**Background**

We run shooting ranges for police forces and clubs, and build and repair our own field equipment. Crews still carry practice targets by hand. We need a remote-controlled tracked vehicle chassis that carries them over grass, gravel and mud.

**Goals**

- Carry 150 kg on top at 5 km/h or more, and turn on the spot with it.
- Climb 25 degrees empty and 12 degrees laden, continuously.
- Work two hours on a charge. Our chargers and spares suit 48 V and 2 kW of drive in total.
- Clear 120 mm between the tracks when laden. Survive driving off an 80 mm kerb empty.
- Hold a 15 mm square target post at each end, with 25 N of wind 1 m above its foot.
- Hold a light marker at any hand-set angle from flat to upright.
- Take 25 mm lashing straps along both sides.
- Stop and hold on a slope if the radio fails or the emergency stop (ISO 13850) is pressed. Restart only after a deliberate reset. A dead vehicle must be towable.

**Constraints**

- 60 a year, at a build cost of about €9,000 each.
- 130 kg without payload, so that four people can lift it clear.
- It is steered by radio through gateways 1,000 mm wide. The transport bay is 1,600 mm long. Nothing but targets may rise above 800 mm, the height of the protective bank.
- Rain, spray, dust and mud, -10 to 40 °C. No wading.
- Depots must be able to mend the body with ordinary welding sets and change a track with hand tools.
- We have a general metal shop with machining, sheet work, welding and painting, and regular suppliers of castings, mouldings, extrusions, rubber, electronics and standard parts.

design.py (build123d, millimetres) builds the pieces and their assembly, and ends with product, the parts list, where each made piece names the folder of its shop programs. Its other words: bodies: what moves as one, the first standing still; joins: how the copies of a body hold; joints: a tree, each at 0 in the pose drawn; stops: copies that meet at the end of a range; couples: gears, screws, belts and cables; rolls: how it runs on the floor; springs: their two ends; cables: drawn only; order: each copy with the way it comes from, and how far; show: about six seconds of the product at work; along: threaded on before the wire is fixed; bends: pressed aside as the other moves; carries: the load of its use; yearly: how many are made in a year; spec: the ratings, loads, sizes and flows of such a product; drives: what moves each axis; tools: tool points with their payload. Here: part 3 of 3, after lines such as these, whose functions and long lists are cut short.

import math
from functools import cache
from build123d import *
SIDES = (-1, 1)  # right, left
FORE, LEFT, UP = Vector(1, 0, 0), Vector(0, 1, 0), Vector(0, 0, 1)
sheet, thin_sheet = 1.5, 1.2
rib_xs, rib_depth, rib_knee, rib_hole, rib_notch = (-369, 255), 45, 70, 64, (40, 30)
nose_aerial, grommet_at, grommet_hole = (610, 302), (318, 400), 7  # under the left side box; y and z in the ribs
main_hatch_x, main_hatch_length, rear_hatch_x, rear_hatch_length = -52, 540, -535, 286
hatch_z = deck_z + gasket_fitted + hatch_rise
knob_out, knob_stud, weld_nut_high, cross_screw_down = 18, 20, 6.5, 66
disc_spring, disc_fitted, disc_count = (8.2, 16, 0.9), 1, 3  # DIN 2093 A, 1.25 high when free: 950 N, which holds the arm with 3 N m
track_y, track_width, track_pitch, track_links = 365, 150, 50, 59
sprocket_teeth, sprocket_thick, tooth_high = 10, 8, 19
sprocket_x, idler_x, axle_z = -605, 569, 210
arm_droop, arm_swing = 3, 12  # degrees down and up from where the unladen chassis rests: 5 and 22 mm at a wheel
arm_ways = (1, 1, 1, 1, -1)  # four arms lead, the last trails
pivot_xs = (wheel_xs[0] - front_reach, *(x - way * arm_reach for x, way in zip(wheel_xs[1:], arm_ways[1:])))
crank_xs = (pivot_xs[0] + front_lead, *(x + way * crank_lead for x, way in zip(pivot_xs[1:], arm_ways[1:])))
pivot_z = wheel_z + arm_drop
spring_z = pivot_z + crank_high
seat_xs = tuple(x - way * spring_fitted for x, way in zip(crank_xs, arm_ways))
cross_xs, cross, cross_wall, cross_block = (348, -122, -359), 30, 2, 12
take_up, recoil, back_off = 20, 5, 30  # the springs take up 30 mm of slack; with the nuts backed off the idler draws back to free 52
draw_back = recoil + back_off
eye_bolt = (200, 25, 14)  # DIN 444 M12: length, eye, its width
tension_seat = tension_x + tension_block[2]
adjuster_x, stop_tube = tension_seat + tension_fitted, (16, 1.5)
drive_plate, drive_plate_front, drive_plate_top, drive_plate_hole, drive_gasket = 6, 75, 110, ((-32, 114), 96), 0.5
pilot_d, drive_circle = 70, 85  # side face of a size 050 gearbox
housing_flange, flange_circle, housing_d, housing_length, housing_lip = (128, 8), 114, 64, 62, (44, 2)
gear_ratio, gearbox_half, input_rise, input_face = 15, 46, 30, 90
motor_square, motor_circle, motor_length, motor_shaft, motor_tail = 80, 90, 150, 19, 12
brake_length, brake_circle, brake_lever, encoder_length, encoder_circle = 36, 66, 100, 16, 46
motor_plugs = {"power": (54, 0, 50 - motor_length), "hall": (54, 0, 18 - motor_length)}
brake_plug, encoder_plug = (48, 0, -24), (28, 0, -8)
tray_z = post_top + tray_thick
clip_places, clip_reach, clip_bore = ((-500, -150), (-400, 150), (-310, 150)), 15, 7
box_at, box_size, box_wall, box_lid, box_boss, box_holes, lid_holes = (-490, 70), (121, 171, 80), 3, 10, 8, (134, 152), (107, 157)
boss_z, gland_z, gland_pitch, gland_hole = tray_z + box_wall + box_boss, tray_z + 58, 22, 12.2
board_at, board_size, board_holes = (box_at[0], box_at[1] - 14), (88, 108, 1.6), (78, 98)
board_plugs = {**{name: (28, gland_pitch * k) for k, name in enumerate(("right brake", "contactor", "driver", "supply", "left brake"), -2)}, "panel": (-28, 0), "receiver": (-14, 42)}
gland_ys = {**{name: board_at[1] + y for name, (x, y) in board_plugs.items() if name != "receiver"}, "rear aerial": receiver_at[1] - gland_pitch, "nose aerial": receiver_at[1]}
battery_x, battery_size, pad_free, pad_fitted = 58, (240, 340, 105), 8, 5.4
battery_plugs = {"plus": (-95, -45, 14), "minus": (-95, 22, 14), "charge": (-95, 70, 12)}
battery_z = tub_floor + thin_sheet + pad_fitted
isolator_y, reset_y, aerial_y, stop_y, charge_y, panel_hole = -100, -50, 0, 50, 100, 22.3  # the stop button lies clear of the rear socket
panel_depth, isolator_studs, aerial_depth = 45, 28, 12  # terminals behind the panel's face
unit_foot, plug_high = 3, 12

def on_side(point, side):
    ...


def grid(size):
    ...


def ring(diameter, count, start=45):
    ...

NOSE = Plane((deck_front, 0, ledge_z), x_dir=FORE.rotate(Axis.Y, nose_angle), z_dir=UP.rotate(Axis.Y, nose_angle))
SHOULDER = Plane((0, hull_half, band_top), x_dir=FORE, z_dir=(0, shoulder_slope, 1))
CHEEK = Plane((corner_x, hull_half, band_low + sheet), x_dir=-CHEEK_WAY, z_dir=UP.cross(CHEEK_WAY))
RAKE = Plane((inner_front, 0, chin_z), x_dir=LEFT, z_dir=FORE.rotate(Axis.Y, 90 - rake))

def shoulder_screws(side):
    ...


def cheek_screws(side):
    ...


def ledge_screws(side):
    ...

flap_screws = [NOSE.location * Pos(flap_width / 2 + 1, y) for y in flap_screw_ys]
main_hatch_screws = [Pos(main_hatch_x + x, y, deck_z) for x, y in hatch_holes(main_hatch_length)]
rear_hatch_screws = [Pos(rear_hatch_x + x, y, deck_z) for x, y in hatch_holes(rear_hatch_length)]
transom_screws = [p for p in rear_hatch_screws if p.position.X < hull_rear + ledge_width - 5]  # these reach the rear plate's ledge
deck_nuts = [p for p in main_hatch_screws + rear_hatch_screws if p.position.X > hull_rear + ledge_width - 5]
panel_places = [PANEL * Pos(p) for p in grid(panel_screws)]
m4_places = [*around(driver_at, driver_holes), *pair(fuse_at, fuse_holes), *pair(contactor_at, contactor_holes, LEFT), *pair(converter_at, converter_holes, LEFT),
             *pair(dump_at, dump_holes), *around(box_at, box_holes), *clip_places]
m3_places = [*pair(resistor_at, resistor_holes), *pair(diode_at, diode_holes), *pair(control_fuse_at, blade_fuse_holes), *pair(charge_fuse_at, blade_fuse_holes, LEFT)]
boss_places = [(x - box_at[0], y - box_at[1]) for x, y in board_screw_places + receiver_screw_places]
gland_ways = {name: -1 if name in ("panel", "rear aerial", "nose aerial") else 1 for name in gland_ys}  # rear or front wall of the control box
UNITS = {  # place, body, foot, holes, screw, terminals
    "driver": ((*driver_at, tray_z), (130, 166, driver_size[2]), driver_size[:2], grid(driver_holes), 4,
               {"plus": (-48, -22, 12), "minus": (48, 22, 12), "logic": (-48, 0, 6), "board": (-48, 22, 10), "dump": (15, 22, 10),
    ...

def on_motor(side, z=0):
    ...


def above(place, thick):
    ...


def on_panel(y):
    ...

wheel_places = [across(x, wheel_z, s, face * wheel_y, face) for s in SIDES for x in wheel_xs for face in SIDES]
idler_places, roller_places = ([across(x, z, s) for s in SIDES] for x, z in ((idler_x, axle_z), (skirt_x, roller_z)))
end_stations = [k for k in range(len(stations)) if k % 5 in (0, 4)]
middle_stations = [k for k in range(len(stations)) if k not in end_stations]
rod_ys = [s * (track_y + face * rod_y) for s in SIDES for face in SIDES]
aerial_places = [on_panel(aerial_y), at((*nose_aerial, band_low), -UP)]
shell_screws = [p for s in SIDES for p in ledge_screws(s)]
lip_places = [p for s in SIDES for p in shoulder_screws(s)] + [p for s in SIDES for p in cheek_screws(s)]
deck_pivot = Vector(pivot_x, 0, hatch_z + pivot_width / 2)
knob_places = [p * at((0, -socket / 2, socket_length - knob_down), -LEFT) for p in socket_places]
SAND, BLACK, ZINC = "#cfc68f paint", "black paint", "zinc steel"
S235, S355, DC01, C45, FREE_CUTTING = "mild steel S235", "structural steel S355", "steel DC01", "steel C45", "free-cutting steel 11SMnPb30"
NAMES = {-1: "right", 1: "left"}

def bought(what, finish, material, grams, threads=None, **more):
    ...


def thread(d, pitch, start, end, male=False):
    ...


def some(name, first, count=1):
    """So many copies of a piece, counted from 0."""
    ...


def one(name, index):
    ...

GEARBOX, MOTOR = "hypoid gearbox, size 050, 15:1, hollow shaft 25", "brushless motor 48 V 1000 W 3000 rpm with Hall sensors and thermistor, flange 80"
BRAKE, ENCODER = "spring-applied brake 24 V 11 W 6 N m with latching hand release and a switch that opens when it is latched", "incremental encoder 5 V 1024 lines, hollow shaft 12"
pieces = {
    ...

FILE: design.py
    "Tension screw": bought("eye bolt DIN 444 LB M12 x 200, 8.8", "blackened steel", C45, 180, [thread(12, 1.75, (0, 0, -20), (0, 0, -eye_bolt[0]), True)]),
    "Pivot bush": bought("dry-running polymer flange bush 14 x 16 x 12, flange 22 x 1", "dark grey plastic", "PA6-GF30", 1.2),
    "Disc spring": bought("disc spring DIN 2093 A 16 x 8.2 x 0.9", ZINC, "spring steel", 1),
    "Lip seal": bought("shaft lip seal DIN 3760 32 x 52 x 7", "black rubber", "rubber NBR", 14),
    "Gearbox key": bought("parallel key DIN 6885 A 8 x 7 x 50", "steel", C45, 21),
    "Hub key": bought("parallel key DIN 6885 A 8 x 7 x 28", "steel", C45, 11),
    "Gearbox case": bought(GEARBOX, "#8d99a6 paint", "aluminium A380", 2300,
                           [thread(8, 1.25, (x, s * gearbox_half, z), (x, s * (gearbox_half - 16), z)) for s in SIDES for x, z in ring(drive_circle, 4)]
                           + [thread(6, 1, (input_face, y, input_rise + z), (input_face - 14, y, input_rise + z)) for y, z in ring(motor_circle, 4)]),
    "Gearbox output": bought(GEARBOX, "steel", "case-hardening steel 16MnCr5", 950),
    "Gearbox input": bought(GEARBOX, "steel", "case-hardening steel 16MnCr5", 200),
    "Motor": bought(MOTOR, BLACK, "aluminium A380", 2200, [thread(4, 0.7, (x, y, -motor_length), (x, y, 12 - motor_length)) for x, y in ring(brake_circle, 3, 60)]),
    "Motor rotor": bought(MOTOR, "steel", C45, 1000),
    "Brake": bought(BRAKE, ZINC, S235, 890, [thread(3, 0.5, (x, y, -brake_length), (x, y, 8 - brake_length)) for x, y in ring(encoder_circle, 2, 90)]),
    "Brake disc": bought(BRAKE, "dark grey plastic", "bakelite", 50),
    "Encoder": bought(ENCODER, "black plastic", "PC", 25),
    "Code wheel": bought(ENCODER, "aluminium", "aluminium 6061-T6", 8),
    "Motor driver": bought("two-channel brushless motor driver 48 V 50 A a channel, with logic supply, brake output and braking chopper, 190 x 130 x 50", "black anodised aluminium", "aluminium 6063-T6", 1100),
    "Fuse holder": bought("fuse holder with slow bolt-in fuse 80 V 80 A", "black plastic", "PBT-GF30 V0", 90),
    "Control fuse": bought("fuse holder with blade fuse 80 V 3 A", "black plastic", "PBT-GF30 V0", 20),
    "Charge fuse": bought("fuse holder with blade fuse 80 V 15 A", "black plastic", "PBT-GF30 V0", 25),
    "Bypass diode": bought("diode module 200 V 100 A, insulated base", "black plastic", "PBT-GF30 V0", 35),
    "Braking resistor": bought("aluminium-housed braking resistor 2.2 ohm 200 W", "aluminium", "aluminium 6063-T6", 230),
    "Contactor": bought("sealed contactor 80 V 100 A, coil 24 V 5 W", "dark grey plastic", "PBT-GF30 V0", 230),
    "Precharge resistor": bought("aluminium-housed resistor 220 ohm 25 W", "gold", "aluminium 6063-T6", 15),
    "Converter": bought("step-down converter 36-72 V to 24 V 3 A", "aluminium", "aluminium A380", 260),
    "Receiver": bought("nine-channel radio receiver 2.4 GHz 5 V with failsafe", "black plastic", "ABS", 18),
    "Cable clip": bought("nylon P-clip for 7 mm cable", "white plastic", "PA6", 2),
    "Control box": bought("polycarbonate box IP67, 171 x 121 x 80", "grey plastic", "PC", 260,
                          [thread(3, 0.5, (x, y, box_wall + box_boss), (x, y, box_wall)) for x, y in boss_places]
                          + [thread(4, 0.7, (x, y, box_size[2] - box_lid), (x, y, box_size[2] - box_lid - 12)) for x, y in grid(lid_holes)]),
    "Box lid": bought("polycarbonate lid with gasket for the IP67 box, 171 x 121", "grey plastic", "PC", 95),
    "Gland": bought("cable gland M12 x 1.5, IP68, for 3 to 6.5 mm", "black plastic", "PA6", 4, [thread(12, 1.5, (0, 0, 0), (0, 0, -8), True)]),
    "Gland nut": bought("gland lock nut M12 x 1.5", "black plastic", "PA6", 0.5, [thread(12, 1.5, (0, 0, 0), (0, 0, 4))]),
    "Grommet": bought("rubber grommet for 3 mm cable in a 7 mm hole", "black rubber", "rubber EPDM", 0.3),
    "Battery": bought("lithium battery pack 14S 48 V 30 Ah, 100 A peak, with protection board and thermistor", "#24509a plastic", "ABS V0", 9500),
    "Stop button": bought("emergency stop switch 22 mm, latching, 24 V 5 A", "#c0281e plastic", "PA6", 50, [thread(22, 1.5, (0, 0, 0), (0, 0, -14), True)]),
    "Reset button": bought("push button 22 mm, IP67, 24 V 5 A", "#24509a plastic", "PA6", 30, [thread(22, 1.5, (0, 0, 0), (0, 0, -14), True)]),
    "Charge socket": bought("charging socket 2-pin 60 V 20 A with cap", "black plastic", "PA6", 30, [thread(22, 1.5, (0, 0, 0), (0, 0, -14), True)]),
    "Isolator": bought("battery isolator switch 60 V 150 A", "#c0281e plastic", "PA6-GF30 V0", 120, [thread(22, 1.5, (0, 0, -sheet), (0, 0, 12), True)]),
    "Panel nut": bought("panel nut M22 x 1.5", "black plastic", "PA6", 2, [thread(22, 1.5, (0, 0, 0), (0, 0, 6))]),
    "Aerial": bought("puck aerial 2.4 GHz, 36 x 14, stud M10 x 1", "black plastic", "ABS", 20, [thread(10, 1, (0, 0, 0), (0, 0, -aerial_depth), True)]),
}
for name, threads in {  # cut by the machines
    "End block": [thread(12, 1.75, (0, 0, 0), (0, 0, cross_block))],
    "Drive plate": [thread(6, 1, (x, y, -drive_plate / 2), (x, y, drive_plate / 2)) for x, y in ring(flange_circle, 6, 0)],
}.items():
    pieces[name]["threads"] = threads

bodies, joints, stops, couples, bends, coil_springs, drives, joins = {"hull": []}, [], [], [], [], [], [], []


def joint(name, on, copies, point, axis, kind="hinge", **more):
    bodies[name] = copies
    joints.append({"name": name, "type": kind, "on": on, "moves": name, "at": list(point), "axis": list(axis), **more})


def join(how, piece, *others):
    joins.extend([piece, other, how] for other in others)

def arm_plate_of(side, station):
    return (one("Front arm plate", side), one("Rear arm plate", 2 * side), *some("Arm plate", 2 * side, 2), one("Rear arm plate", 2 * side + 1))[station]


def spring_of(station):
    return one("End spring", end_stations.index(station)) if station in end_stations else one("Spring", middle_stations.index(station))


def fixed_hub(k):
    """What stands still inside the k-th wheel."""
    return [*some("Wheel bearing inner", 2 * k, 2), one("Bearing spacer", k)]


def brackets_of(side):
    return [one("End bracket", 2 * side), one("Middle bracket", side), one("End bracket", 2 * side + 1)]


def turns(pitch, *travels):
    return [round(360 * mm / pitch, 1) for mm in travels]


def wheel_on(name, on, wheel, k, place, track):
    """A wheel with the k-th pair of 6201 bearings, which the track turns."""
    joint(name, on, [wheel, *some("Wheel bearing outer", 2 * k, 2)], place.position, LEFT)
    join("press", wheel, *some("Wheel bearing outer", 2 * k, 2))
    couples.append({"follows": name, "drive": f"{NAMES[SIDES[track]]} track", "between": [one("Sprocket", track), wheel], "belt": one("Track", track)})


for i, s in enumerate(SIDES):
    side, y = NAMES[s], s * track_y
    joint(f"{side} track", "hull", [*(one(n, i) for n in ("Drive shaft", "Seal ring", "Gearbox key", "Hub key", "Sprocket hub", "Sprocket", "End washer", "Shaft bolt", "Gearbox output")),
                                    *some("Drive bearing inner", 2 * i, 2), *some("Sprocket screw", 4 * i, 4)], (sprocket_x, y, axle_z), LEFT)
    joint(f"{side} rotor", "hull", [one(n, i) for n in ("Motor rotor", "Gearbox input", "Brake disc", "Code wheel")], on_motor(s).position, FORE)
    couples.append({"follows": f"{side} rotor", "drive": f"{side} track", "ratio": s * gear_ratio, "between": [one("Gearbox input", i), one("Gearbox output", i)], "unit": True})
    drives.append({"joint": f"{side} track", "by": [one("Motor", i), one("Motor rotor", i)], "rated": 44, "peak": 90, "speed": 3000 * 6 / gear_ratio, "brake": True})
    # Two springs push the idler forward against the track. The tail nuts end its way, and jack it back for a track change once the tension nuts are backed off.
    adjusters = {f"{side} {where} tension nut": 2 * i + face for face, where in enumerate(("inner", "outer"))}
    joint(f"{side} tension", "hull", [*(copy for n in ("Idler spacer", "Idler shoe", "Idler collar", "Tension screw", "Tail nut") for copy in some(n, 2 * i, 2)),
                                      *(one(n, i) for n in ("Axle bolt", "Axle washer", "Axle nut")), *fixed_hub(20 + i)],
          (idler_x, y, axle_z), FORE, "slide", range=[-draw_back, take_up], after=dict.fromkeys(adjusters, *turns(1.75, back_off)))
    stops += [{"joint": f"{side} tension", "at": end, "between": [one(n, 2 * i), one("Tension block", i)]} for end, n in ((-draw_back, "Stop tube"), (take_up, "Tail nut"))]
    for name, k in adjusters.items():
        joint(name, f"{side} tension", [one(n, k) for n in ("Tension nut", "Tension washer", "Stop tube")], (adjuster_x, rod_ys[k], axle_z), FORE, "screw", pitch=1.75, range=turns(1.75, -recoil, back_off))
        coil_springs.append({"copy": one("Tension spring", k), "from": ["hull", [tension_seat, rod_ys[k], axle_z]], "to": [name, [adjuster_x, rod_ys[k], axle_z]]})
    wheel_on(f"{side} idler", f"{side} tension", one("Idler", i), 20 + i, idler_places[i], i)
    wheel_on(f"{side} roller", "hull", one("Carrier roller", i), 22 + i, roller_places[i], i)
    for n, (x, way) in enumerate(zip(pivot_xs, arm_ways)):
        k, arm = 5 * i + n, f"{side} arm {n + 1}"
        joint(arm, "hull", [arm_plate_of(i, n), *(one(p, k) for p in ("Arm boss", "Wheel axle", "Spring seat")), *some("Pivot bush", 2 * k, 2), *some("Wheel nut", 2 * k, 2),
                            *fixed_hub(2 * k), *fixed_hub(2 * k + 1)], (x, y, pivot_z), LEFT * -way, range=[-arm_droop, arm_swing])
        stops += [{"joint": arm, "at": end, "between": [arm_plate_of(i, n), one("Pivot sleeve", 2 * k + 1)]} for end in (-arm_droop, arm_swing)]
        join("weld", arm_plate_of(i, n), one("Arm boss", k), one("Wheel axle", k), one("Spring seat", k))
        join("weld", one("Seat plate", 4 * i + min(n, 3)), one("Spring seat", 10 + k))
        join("press", one("Arm boss", k), *some("Pivot bush", 2 * k, 2))
        for face, where in enumerate(("inner", "outer")):
            wheel_on(f"{side} {where} wheel {n + 1}", arm, one("Road wheel", 2 * k + face), 2 * k + face, wheel_places[2 * k + face], i)
        coil_springs.append({"copy": spring_of(k), "from": ["hull", [seat_xs[n], y, spring_z]], "to": [arm, [crank_xs[n], y, spring_z]]})
        join("glue", one("Spring seat", 10 + k), one("Buffer", k))
        bends.append([one("Buffer", k), one("Spring seat", k)])
    # MIG welds of the hull and the track frame
    wall, shell = f"{side.title()} tub side-1", f"{side.title()} side shell-1"
    join("weld", wall, "Belly-1", "Rear plate-1", shell, one("Cheek", i), one("Drive plate", i), "Rib-1", "Rib-2", *some("Cross member", 0, 3), *some("Hatch strut", 3 * i, 3))
    join("weld", one("Drive plate", i), "Belly-1", "Rear plate-1")
    join("weld", shell, "Rear plate-1", "Rear rail-1", "Rib-1", "Rib-2", one("Cheek", i), *some("Edge bracket", 4 * i, 4))
    for n in range(3):
        join("weld", one("Cross member", n), one("End block", 3 * i + n))
    join("weld", one("Frame plate", 2 * i + 1), *some("Frame spacer", 3 * i, 3), *some("Seat plate", 4 * i, 4), one("Tension block", i), *brackets_of(i))
    join("weld", one("Frame plate", 2 * i), one("Fork rib", i))
    for n, bracket in enumerate(brackets_of(i)):
        join("press", bracket, *some("Side plate nut", 6 * i + 2 * n, 2))
    join("glue", shell, *some("Band filter", 3 * i, 3))
    join("press", one("Drive shaft", i), *some("Drive bearing inner", 2 * i, 2))
    join("glue", one("Drive shaft", i), one("Seal ring", i))  # anaerobic sealant, so that no water passes under the ring
    join("press", one("Bearing housing", i), one("Lip seal", i))
    join("snap", one("Bearing housing", i), one("Circlip", i))
    place = above(knob_places[i], knob_out)
    joint(("front knob", "rear knob")[i], "hull", [one("Knob", i)], place.position, -Plane(place).z_dir, "screw", pitch=1.25, range=turns(1.25, knob_out - knob_stud - weld_nut_high - 1, knob_out - weld_nut_high), comes_out=True)
joint("deck arm", "hull", ["Deck arm-1"], deck_pivot, LEFT, range=[0, 90], holds_by=["Friction washer-1", "Deck arm-1"])

nuts, count = {}, 0  # the clinch nuts that each sheet takes
for host, places in (("Right side shell-1", ledge_screws(-1)), ("Left side shell-1", ledge_screws(1)), ("Right side shell-1", shoulder_screws(-1)), ("Left side shell-1", shoulder_screws(1)),
                     ("Cheek-1", cheek_screws(-1)), ("Cheek-2", cheek_screws(1)), ("Rear plate-1", panel_places), ("Rear plate-1", transom_screws), ("Nose skin-1", flap_screws)):
    nuts.setdefault(host, []).append(some("Clinch nut", count, len(places)))
    join("press", host, *nuts[host][-1])
    count += len(places)
join("weld", "Belly-1", "Rear plate-1", "Battery tray-1", *some("Cross member", 0, 3), *some("Post", 0, 8))
join("weld", "Nose skin-1", "Nose cover-1", "Nose stiffener-1", "Front socket-1")
join("weld", "Rear plate-1", "Rear rail-1", *some("Tow eye", 0, 2))
join("weld", "Rear socket-1", "Rear plate-1", "Weld nut-2", "Socket floor-2")
join("weld", "Front socket-1", "Nose stiffener-1", "Weld nut-1", "Socket floor-1")
join("weld", "Main hatch-1", *some("Hatch stiffener", 0, 2), "Pivot back-1", "Pivot cheek-1", "Sleeve cheek-1")
join("weld", "Rear hatch-1", "Hatch stiffener-3")
join("weld", "Pivot back-1", "Pivot cheek-1", "Sleeve cheek-1")
join("press", "Deck-1", *some("Hatch standoff", 0, len(deck_nuts)))
join("glue", "Main hatch-1", "Main gasket-1")
join("glue", "Rear hatch-1", "Rear gasket-1")
join("glue", "Battery tray-1", *some("Battery pad", 0, 2))
join("glue", "Belly-1", *some("Rake filter", 0, 3))
for k in range(len(rib_xs)):
    join("snap", one("Rib", k), one("Grommet", k))


def put(copies, way=None, travel=60, **more):
    step = {"put": [copies] if isinstance(copies, str) else copies, **more}
    return step if way is None else {**step, "from": list(way), "travel": travel}


def led(copies, *moves):
    return put(copies, path=[list(m) for m in moves])


def aside(name, *steps):
    return {"group": name, "steps": list(steps)}


def with_nuts(host, *ways):
    return aside(host[:-2] + host[-1], put(host), *(put(copies, way, 6) for copies, way in zip(nuts[host], ways)))


def bearings_in(name, wheel, k, way):
    first, second = ([one("Wheel bearing inner", n), one("Wheel bearing outer", n)] for n in (2 * k, 2 * k + 1))
    return aside(name, put(wheel), put(first, -way, 20), put(one("Bearing spacer", k), way, 25), put(second, way, 20))


def track_unit(i, s):
    """A track frame is stacked on its welded outer plate. Each arm slides onto its pivot hanging low, and is swung up against its spring."""
    side, out = NAMES[s], LEFT * s
    before, inner_wheels = [aside(f"{side} inner plate", put(one("Frame plate", 2 * i)), put(one("Fork rib", i), -out))], []
    steps = [put(one("Frame plate", 2 * i + 1)), put([*some("Frame spacer", 3 * i, 3), *some("Seat plate", 4 * i, 4), one("Tension block", i)], -out, 80),
             *(put(one("Spring seat", 10 + 5 * i + n), FORE * way, 20) for n, way in enumerate(arm_ways)), put(brackets_of(i), out), put(some("Side plate nut", 6 * i, 6), -out, 8)]
    for n, (x, way) in enumerate(zip(pivot_xs, arm_ways)):
        k = 5 * i + n
        wheels = list(zip((2 * k, 2 * k + 1), (-out, out)))
        inner, outer = ([put(f"@wheel {w + 1}", face, 50), put(one("Wheel nut", w), face, 20)] for w, face in wheels)
        inner_wheels += inner
        before += [bearings_in(f"wheel {w + 1}", one("Road wheel", w), w, face) for w, face in wheels]
        before.append(aside(f"{side} arm {n + 1}", put(arm_plate_of(i, n)), put([one("Arm boss", k), one("Wheel axle", k)], out, 80), put(one("Spring seat", k), FORE * -way, 20),
                            *(put(one("Pivot bush", w), face, 20) for w, face in wheels), *outer))
        pivot, stop = ([put(one("Arm bolt", pin), out), put(one("Pivot sleeve", pin), -out)] for pin in (2 * k, 2 * k + 1))
        steps += [*pivot, led([spring_of(k), one("Buffer", k)], FORE * (7 * way), out * -60),
                  put(f"@{side} arm {n + 1}", -out, 130, turn={"at": [x, s * track_y, pivot_z], "axis": list(LEFT * -way), "angle": -arm_swing}), *stop]
    before += [bearings_in(f"{side} idler", one("Idler", i), 20 + i, out), bearings_in(f"{side} roller", one("Carrier roller", i), 22 + i, out)]
    for name, spacer in (("idler", "Idler spacer"), ("roller", "Roller spacer")):
        before.append(aside(f"{side} {name} set", put(f"@{side} {name}"), put(one(spacer, 2 * i), -out, 20), put(one(spacer, 2 * i + 1), out, 20)))
    steps += [put(f"@{side} roller set", -out), put(f"@{side} inner plate", -out), put(some("Arm nut", 10 * i, 10), -out, 20), *inner_wheels, put(f"@{side} idler set", FORE, 140)]
    for k, face in zip((2 * i, 2 * i + 1), (-out, out)):
        before.append(aside(f"tension rod {k + 1}", put(one("Tension screw", k)), *(put(one(n, k), -FORE, 150) for n in ("Tension nut", "Tension washer", "Stop tube", "Tension spring"))))
        steps += [put(one("Idler shoe", k), face, 20), put(f"@tension rod {k + 1}", FORE, 45), put(one("Tail nut", k), -FORE, 20), put(one("Idler collar", k), FORE)]
    for bolt, k in ((one("Axle bolt", i), i), (one("Roller bolt", i), 2 + i)):
        steps += [put(bolt, -out, 100), put(one("Axle washer", k), out, 20), put(one("Axle nut", k), out, 20)]
    return [*before, aside(f"{side} track unit", *steps), put(f"@{side} track unit", out, 150), put(some("Frame washer", 3 * i, 3), out), put(some("Frame bolt", 3 * i, 3), out, 70)]


def final_drive(i, s):
    """The housing with its shaft from outside; the gearmotor slides onto that shaft from inside, and the housing's recess centres it."""
    side, out = NAMES[s], LEFT * s
    rings = [[one("Drive bearing inner", n), one("Drive bearing outer", n)] for n in (2 * i, 2 * i + 1)]
    return [aside(f"{side} shaft", put(one("Drive shaft", i)), put(rings[0], -out, 110), put(rings[1], out, 80), put(one("Gearbox key", i), UP, 20)),
            aside(f"{side} housing", put(one("Bearing housing", i)), put(f"@{side} shaft", out, 160), put(one("Circlip", i), out), put(one("Seal ring", i), out), put(one("Lip seal", i), out),
                  put(one("Hub key", i), UP, 20), put(one("Housing gasket", i), -out, 100)),
            put(f"@{side} housing", out, 120), put(some("Flange screw", 6 * i, 6), out, 30),
            aside(f"{side} gearmotor", put([one(n, i) for n in ("Gearbox case", "Gearbox output", "Gearbox input")]), put([one("Motor", i), one("Motor rotor", i)], FORE),
                  put(some("Motor screw", 4 * i, 4), FORE, 30), put([one("Brake", i), one("Brake disc", i)], FORE), put(some("Brake screw", 3 * i, 3), FORE),
                  put([one("Encoder", i), one("Code wheel", i)], FORE, 30), put(some("Small screw", 2 * i, 2), FORE, 20)),
            led(f"@{side} gearmotor", out * -80, UP * 60, FORE * 400, UP * 400), put(some("Housing screw", 4 * i, 4), out, 40),
            put(one("Sprocket hub", i), out), put(one("End washer", i), out, 20), put(one("Shaft bolt", i), out, 30)]


def screws_in(name, first, places):
    return [put(one(name, first + k), Plane(p).z_dir, 15) for k, p in enumerate(places)]


skin = len(shell_screws), len(panel_places)
# Wheel nuts take 18 N m and arm bolts 30, for the thin parts that they clamp. Screws in tapped metal are set in medium threadlocker, which is no listed join
# Butyl tape 10 x 1 is laid in the laps of panel, nose and deck before they are put on; their screws press it too thin to draw
order = [
    *(with_nuts(f"{NAMES[s].title()} side shell-1", -UP, -on_side(SHOULDER.z_dir, s)) for s in SIDES),
    *(with_nuts(one("Cheek", i), -on_side(CHEEK.z_dir, s)) for i, s in enumerate(SIDES)),
    with_nuts("Rear plate-1", FORE, -UP), aside("deck", put("Deck-1"), put(some("Hatch standoff", 0, len(deck_nuts)), -UP, 8)),
    put("Belly-1"), put(some("Cross member", 0, 3), UP), put(some("Post", 0, 8), UP), put("Battery tray-1", UP),
    *(step for i, s in enumerate(SIDES) for step in (put(some("End block", 3 * i, 3), LEFT * s), put(f"{NAMES[s].title()} tub side-1", UP), put(one("Drive plate", i), LEFT * -s, 20),
                                                     put(some("Hatch strut", 3 * i, 3), LEFT * -s, 40))),
    put(some("Rib", 0, 2), UP, 150), put("@Rear plate1", -FORE), put("Rear rail-1", FORE, 40),
    *(step for i, s in enumerate(SIDES) for step in (put(f"@{NAMES[s].title()} side shell1", LEFT * s, 150), put(f"@Cheek{i + 1}", on_side(CHEEK.z_dir, s)), put(some("Edge bracket", 4 * i, 4), UP))),
    put(["Rear socket-1", *some("Tow eye", 0, 2)], -FORE), put("Socket floor-2", -UP, 20), put("Weld nut-2", LEFT, 20),
    put(some("Rake filter", 0, 3), -RAKE.z_dir), *(led(some("Band filter", 3 * i, 3), LEFT * (-5 * s), FORE * 110) for i, s in enumerate(SIDES)), put(some("Grommet", 0, 2), -FORE, 10),
    put("Aerial-2", -UP, 20), put("Aerial nut-2", UP, 20),
    *(step for i, s in enumerate(SIDES) for step in final_drive(i, s) + track_unit(i, s)),
    # The endless track is hooked over the loose sprocket, led under the wheels and levered over the drawn-back idler, which takes 45 mm of the 52 that this frees
    *(put(one("Sprocket", i), LEFT * s, turn={"at": [sprocket_x, 0, axle_z], "axis": list(LEFT), "angle": 180 / sprocket_teeth}) for i, s in enumerate(SIDES)),
    put(some("Track", 0, 2), in_place="wound"), *(put(some("Sprocket screw", 4 * i, 4), LEFT * s, 30) for i, s in enumerate(SIDES)),
    aside("control box", put("Control box-1"), *(step for k, way in enumerate(gland_ways.values()) for step in (put(one("Gland", k), FORE * way, 15), put(one("Gland nut", k), FORE * -way, 10))),
          put(["Stop board-1", "Receiver-1"], UP, 80), put([*some("Board screw", 0, 4), *some("Small screw", 4 + len(m3_places), 2)], UP, 20), put("Box lid-1", UP), put(some("Lid screw", 0, 4), UP, 30)),
    aside("equipment", put("Equipment plate-1"), put("@control box", UP),
          put(["Motor driver-1", "Fuse holder-1", "Control fuse-1", "Charge fuse-1", "Contactor-1", "Precharge resistor-1", "Bypass diode-1", "Braking resistor-1", "Converter-1", *some("Cable clip", 0, 3)], UP, 100),
          put(some("Unit screw", 0, len(m4_places)), UP, 20), put(some("Small screw", 4, len(m3_places)), UP, 20)),
    led("@equipment", UP * 120, FORE * 370, UP * 300), put(some("Post screw", 0, 4), UP, 30),
    aside("panel", put("Switch panel-1"), put(["Stop button-1", "Reset button-1", "Charge socket-1", "Aerial-1"], -FORE), put("Isolator-1", FORE),
          put([*some("Panel nut", 0, 3), "Aerial nut-1"], FORE), put("Panel nut-4", -FORE)),
    put("@panel", -FORE), put(some("Skin screw", *skin), -FORE, 15),
    aside("nose", put("Nose skin-1"), put(nuts["Nose skin-1"][0], -NOSE.z_dir, 6), put("Nose cover-1", NOSE.z_dir), put("Nose stiffener-1", -NOSE.z_dir),
          put("Front socket-1", UP), put("Socket floor-1", -UP, 20), put("Weld nut-1", -LEFT, 20), put("Cross screw-1", FORE, 30), put("Cross nut-1", -FORE, 10)),
    put("@nose", FORE + UP, 150), *screws_in("Skin screw", sum(skin), lip_places),
    put("@deck", UP), put(some("Skin screw", 0, skin[0]), UP, 15), put(some("Flap screw", 0, len(flap_screws)), NOSE.z_dir, 15),
    put(some("Battery pad", 0, 2), UP, 400), put("Battery-1", UP, 400), put(some("Battery strap", 0, 2), UP, 400), put(some("Post screw", 4, 4), UP, 400),
    aside("main hatch", put("Main hatch-1"), put(some("Hatch stiffener", 0, 2), -UP), put("Pivot back-1", UP), put(["Pivot cheek-1", "Sleeve cheek-1"], UP), put("Main gasket-1", -UP)),
    aside("rear hatch", put("Rear hatch-1"), put("Hatch stiffener-3", -UP), put("Rear gasket-1", -UP)),
    put(some("Hatch spacer", 0, len(transom_screws)), UP, 20), put("@main hatch", UP), put("@rear hatch", UP), put(some("Hatch screw", 0, len(main_hatch_screws + rear_hatch_screws)), UP, 20),
    put("Deck arm-1", -FORE), put(some("Friction washer", 0, 2), -FORE), put("Pivot screw-1", -LEFT, 45),
    put("Pressure sleeve-1", LEFT, 30), *(put(copy, LEFT, 20) for copy in some("Disc spring", 0, disc_count)), put("Pivot nut-1", LEFT, 20),
    put("Knob-1", -LEFT, 20), put("Knob-2", LEFT, 20),
    *(step for i, s in enumerate(SIDES) for step in (put(one("Side plate", i), LEFT * s), put(some("Side plate screw", 6 * i, 6), LEFT * s, 15))),
]


def terminal(name, plug, way=UP):
    """The top of a unit's terminal, or the flank that a second ring lug lies on, and the way out."""
    place, size, *_, plugs = UNITS[name]
    x, y, d = plugs[plug]
    top = Vector(place) + Vector(x, y, size[2] + plug_high)
    return (top, UP) if way == UP else (top - UP * (plug_high / 2) + way * (d / 2), way)


def battery_terminal(plug):
    x, y, _ = battery_plugs[plug]
    return Vector(battery_x + x, y, battery_z + battery_size[2] + plug_high), UP


def board_socket(plug):
    x, y = board_plugs[plug]
    return Vector(board_at[0] + x, board_at[1] + y, boss_z + board_size[2]), UP


def level(name, *xs):
    """Corners on the line of a gland of the control box."""
    return [(x, gland_ys[name], gland_z) for x in xs]


def from_board(name, x, z):
    """A lead's way from its socket out through its gland, and up to a height."""
    return board_socket(name), gland_z - board_socket(name)[0].Z, *level(name, x), (x, gland_ys[name], z)


def button_flank(y):
    return above(on_panel(y), 7 - panel_depth).position + UP * 10, UP


def panel_terminal(y, depth=panel_depth):
    return above(on_panel(y), -depth).position, FORE


def motor_socket(side, point, behind_flange=0):
    return (on_motor(side, -behind_flange) * Pos(point)).position, UP


def clipped(side, *xs):
    """Corners on the line of the cable clips."""
    return [(x, side * (clip_places[-1][1] + clip_reach), tray_z + (clip_bore + unit_foot) / 2) for x in xs]


def cable(d, colour, start, first, *via):
    """From one terminal to another, straight out of each by the length that follows it, with bends of 3.5 diameters."""
    (*via, end, last) = via
    corners = [start[0], start[0] + start[1] * first, *map(Vector, via), end[0] + end[1] * last, end[0]]
    corners = [corner for corner, after in zip(corners, corners[1:]) if (after - corner).length > 0.01] + corners[-1:]
    through = [start]
    for before, corner, after in zip(corners, corners[1:], corners[2:]):
        old, new = (corner - before).normalized(), (after - corner).normalized()
        setback = 3.5 * d * math.tan(math.radians(old.get_angle(new) / 2))
        through += [(corner - old * setback, old), (corner + new * setback, new)]
    return {"d": d, "finish": f"{colour} plastic", "through": [["hull", [round(v, 2) for v in point], [round(v, 4) for v in way]] for point, way in (*through, (end[0], -end[1]))]}


# Rails
#   48 V (45 to 58.6), 49 A rated and 100 A peak: battery, slow 80 A fuse, isolator, contactor, driver, on 10 mm2. Across the contactor lie the precharge
#     resistor, which has only the driver's capacitors to fill (3 s), and a diode, by which braking current goes back to the battery when the contactor is open.
#   48 V, 3 A: the control fuse, from behind the isolator. It guards the thin leads to the converter, the driver's logic supply and the precharge resistor.
#   24 V, 3 A: the converter. It supplies the stop board, and through it the contactor's coil (0.2 A) and the brakes (0.46 A each).
#   5 V, 0.3 A: the stop board's regulator, for its controller and the receiver. Hall sensors and encoders take 5 V from the driver.
#   58.6 V, 10 A: the charge socket, through a 15 A fuse beside the battery to its charge port, so that it charges with the isolator off.
# Loads and inputs
#   Motors: driver channels 1 and 2, 50 A peak each, on 3 x 6 mm2. Hall sensors with thermistors, and encoders: the driver's ports for them, on screened leads.
#   Braking resistor: the driver's chopper, from 59.4 V, above a full battery. It takes what a full battery can't: 1.5 kW for seconds, and the driver slows a long descent to suit.
#   Stop and reset buttons: the stop board's panel socket. The stop button, the link relay or a hand release's switch drops a self-holding relay.
#     The reset button lifts it only while the enable relay is down, so that a new enable by radio must follow.
#   Contactor coil: the stop board, behind the self-holding relay and the radio's enable relay.
#   Brakes: behind both relays and a third, which the driver's brake output holds only while it gives torque. They fall in at neutral, on a trip or with a lead off.
#     Their leads also carry the wires of the hand releases' switches.
#   Receiver: speed, steering, enable and link to the stop board, whose link relay falls when the signal is lost, and which hands speed, steering and a run signal on to the driver; a coaxial lead to an aerial at each end of the hull.
# A lead with several cores is drawn as one cable, without its plugs, lugs and the boots that cover them
RED = "#c0281e"
cables = [
    cable(7, RED, battery_terminal("plus"), 35, (-160, -128, 262), terminal("fuse", "in"), 40),
    cable(7, RED, terminal("fuse", "out"), 30, (-360, -165, 251), *clipped(-1, -420, -580), (-600, -150, 270), panel_terminal(isolator_y - isolator_studs / 2), 50),
    cable(7, RED, panel_terminal(isolator_y + isolator_studs / 2), 80, terminal("contactor", "in"), 70),
    cable(7, RED, terminal("contactor", "out"), 30, terminal("driver", "plus"), 38),
    cable(7, "black", battery_terminal("minus"), 35, terminal("driver", "minus"), 40),
    cable(5, RED, terminal("contactor", "in", LEFT), 52, terminal("diode", "cathode"), 36),
    cable(5, RED, terminal("contactor", "out", LEFT), 52, terminal("diode", "anode"), 36),
    cable(6, "white", terminal("driver", "dump"), 24, terminal("dump", "in"), 52),
    cable(3, RED, terminal("contactor", "in", -FORE), 18, terminal("control fuse", "in"), 22),
    cable(2.5, RED, terminal("control fuse", "out", -LEFT), 22, terminal("resistor", "in"), 18),
    cable(2.5, RED, terminal("contactor", "out", -LEFT), 20, terminal("resistor", "out"), 18),
    cable(3, RED, terminal("control fuse", "out"), 20, (-470, -52, 239), (-345, -52, 239), terminal("converter", "plus"), 12),
    cable(2.5, RED, terminal("converter", "plus", FORE), 12, (-314, 78, 262), terminal("driver", "logic"), 14),
    cable(3, "black", terminal("driver", "minus", LEFT), 14, (-303, 42, 242), (-303, 100, 242), terminal("converter", "minus"), 15),
    cable(4, "grey", *from_board("supply", -374, gland_z), terminal("converter", "out"), 16),
    cable(4, "grey", board_socket("receiver"), 44, terminal("receiver", "board"), 18),
    cable(5, "grey", *from_board("driver", -385, 285), terminal("driver", "board"), 38),
    cable(4, "yellow", *from_board("contactor", -390, 295), terminal("contactor", "coil"), 40),
    cable(5, "yellow", *from_board("panel", -620, 300), panel_terminal(stop_y), 36),
    cable(4, "yellow", button_flank(stop_y), 25, button_flank(reset_y), 25),
    cable(7, "orange", panel_terminal(charge_y), 50, (-600, 150, 270), *clipped(1, -580, -200), (-160, 150, 255), terminal("charge fuse", "socket"), 36),
    cable(7, "orange", terminal("charge fuse", "battery"), 86, battery_terminal("charge"), 36),
    cable(3, "black", terminal("receiver", "rear aerial"), 19, *level("rear aerial", -528, -590), (-590, aerial_y, 360), panel_terminal(aerial_y, aerial_depth), 60),
    cable(3, "black", terminal("receiver", "nose aerial"), 19, *level("nose aerial", -590), (-590, 129, 400), (-420, *grommet_at), (520, *grommet_at), (560, 302, 425),
          (above(aerial_places[1], -aerial_depth).position, UP), 25),
    *(line for s in SIDES for line in (
        cable(12, "orange", terminal("driver", f"power {s}"), 96, motor_socket(s, motor_plugs["power"]), 50),
        cable(6, "grey", terminal("driver", f"hall {s}"), 84, motor_socket(s, motor_plugs["hall"]), 38),
        cable(5, "grey", terminal("driver", f"encoder {s}"), 50, motor_socket(s, encoder_plug, motor_length + brake_length), 30),
        cable(5, "yellow", *from_board(f"{NAMES[s]} brake", -370, 312), motor_socket(s, brake_plug, motor_length), 24))),
]


def drive_to(mm, seconds):
    turn = 360 * mm / (sprocket_teeth * track_pitch)
    return {"move": {"roll": mm, "right track": turn, "left track": turn}, "seconds": seconds}


product = {
    "name": "Remote-controlled tracked target chassis",
    "yearly": 60,
    "pieces": pieces, "bodies": bodies, "joins": joins, "joints": joints, "stops": stops, "couples": couples, "bends": bends,
    "springs": coil_springs, "drives": drives, "cables": cables, "order": order,
    "tools": [{"on": "Main hatch-1", "at": [main_hatch_x, 0, hatch_z], "payload_kg": 150}],
    "show": [{"move": {"deck arm": 90}, "seconds": 1}, drive_to(1000, 2), drive_to(0, 2), {"move": {"deck arm": 0}, "seconds": 1}],
    "rolls": {"along": list(FORE), "wheels": []},
    "carries": [{"on": ["Main hatch-1", "Rear hatch-1"], "newtons": 1470}],
    "spec": {"size": [None, 890, None], "grams": 130000, "volts": 48, "watts": 2000, "run_hours": 2,
             "loads": [{"joint": drive["joint"], "newton_metres": drive["peak"]} for drive in drives]},
}
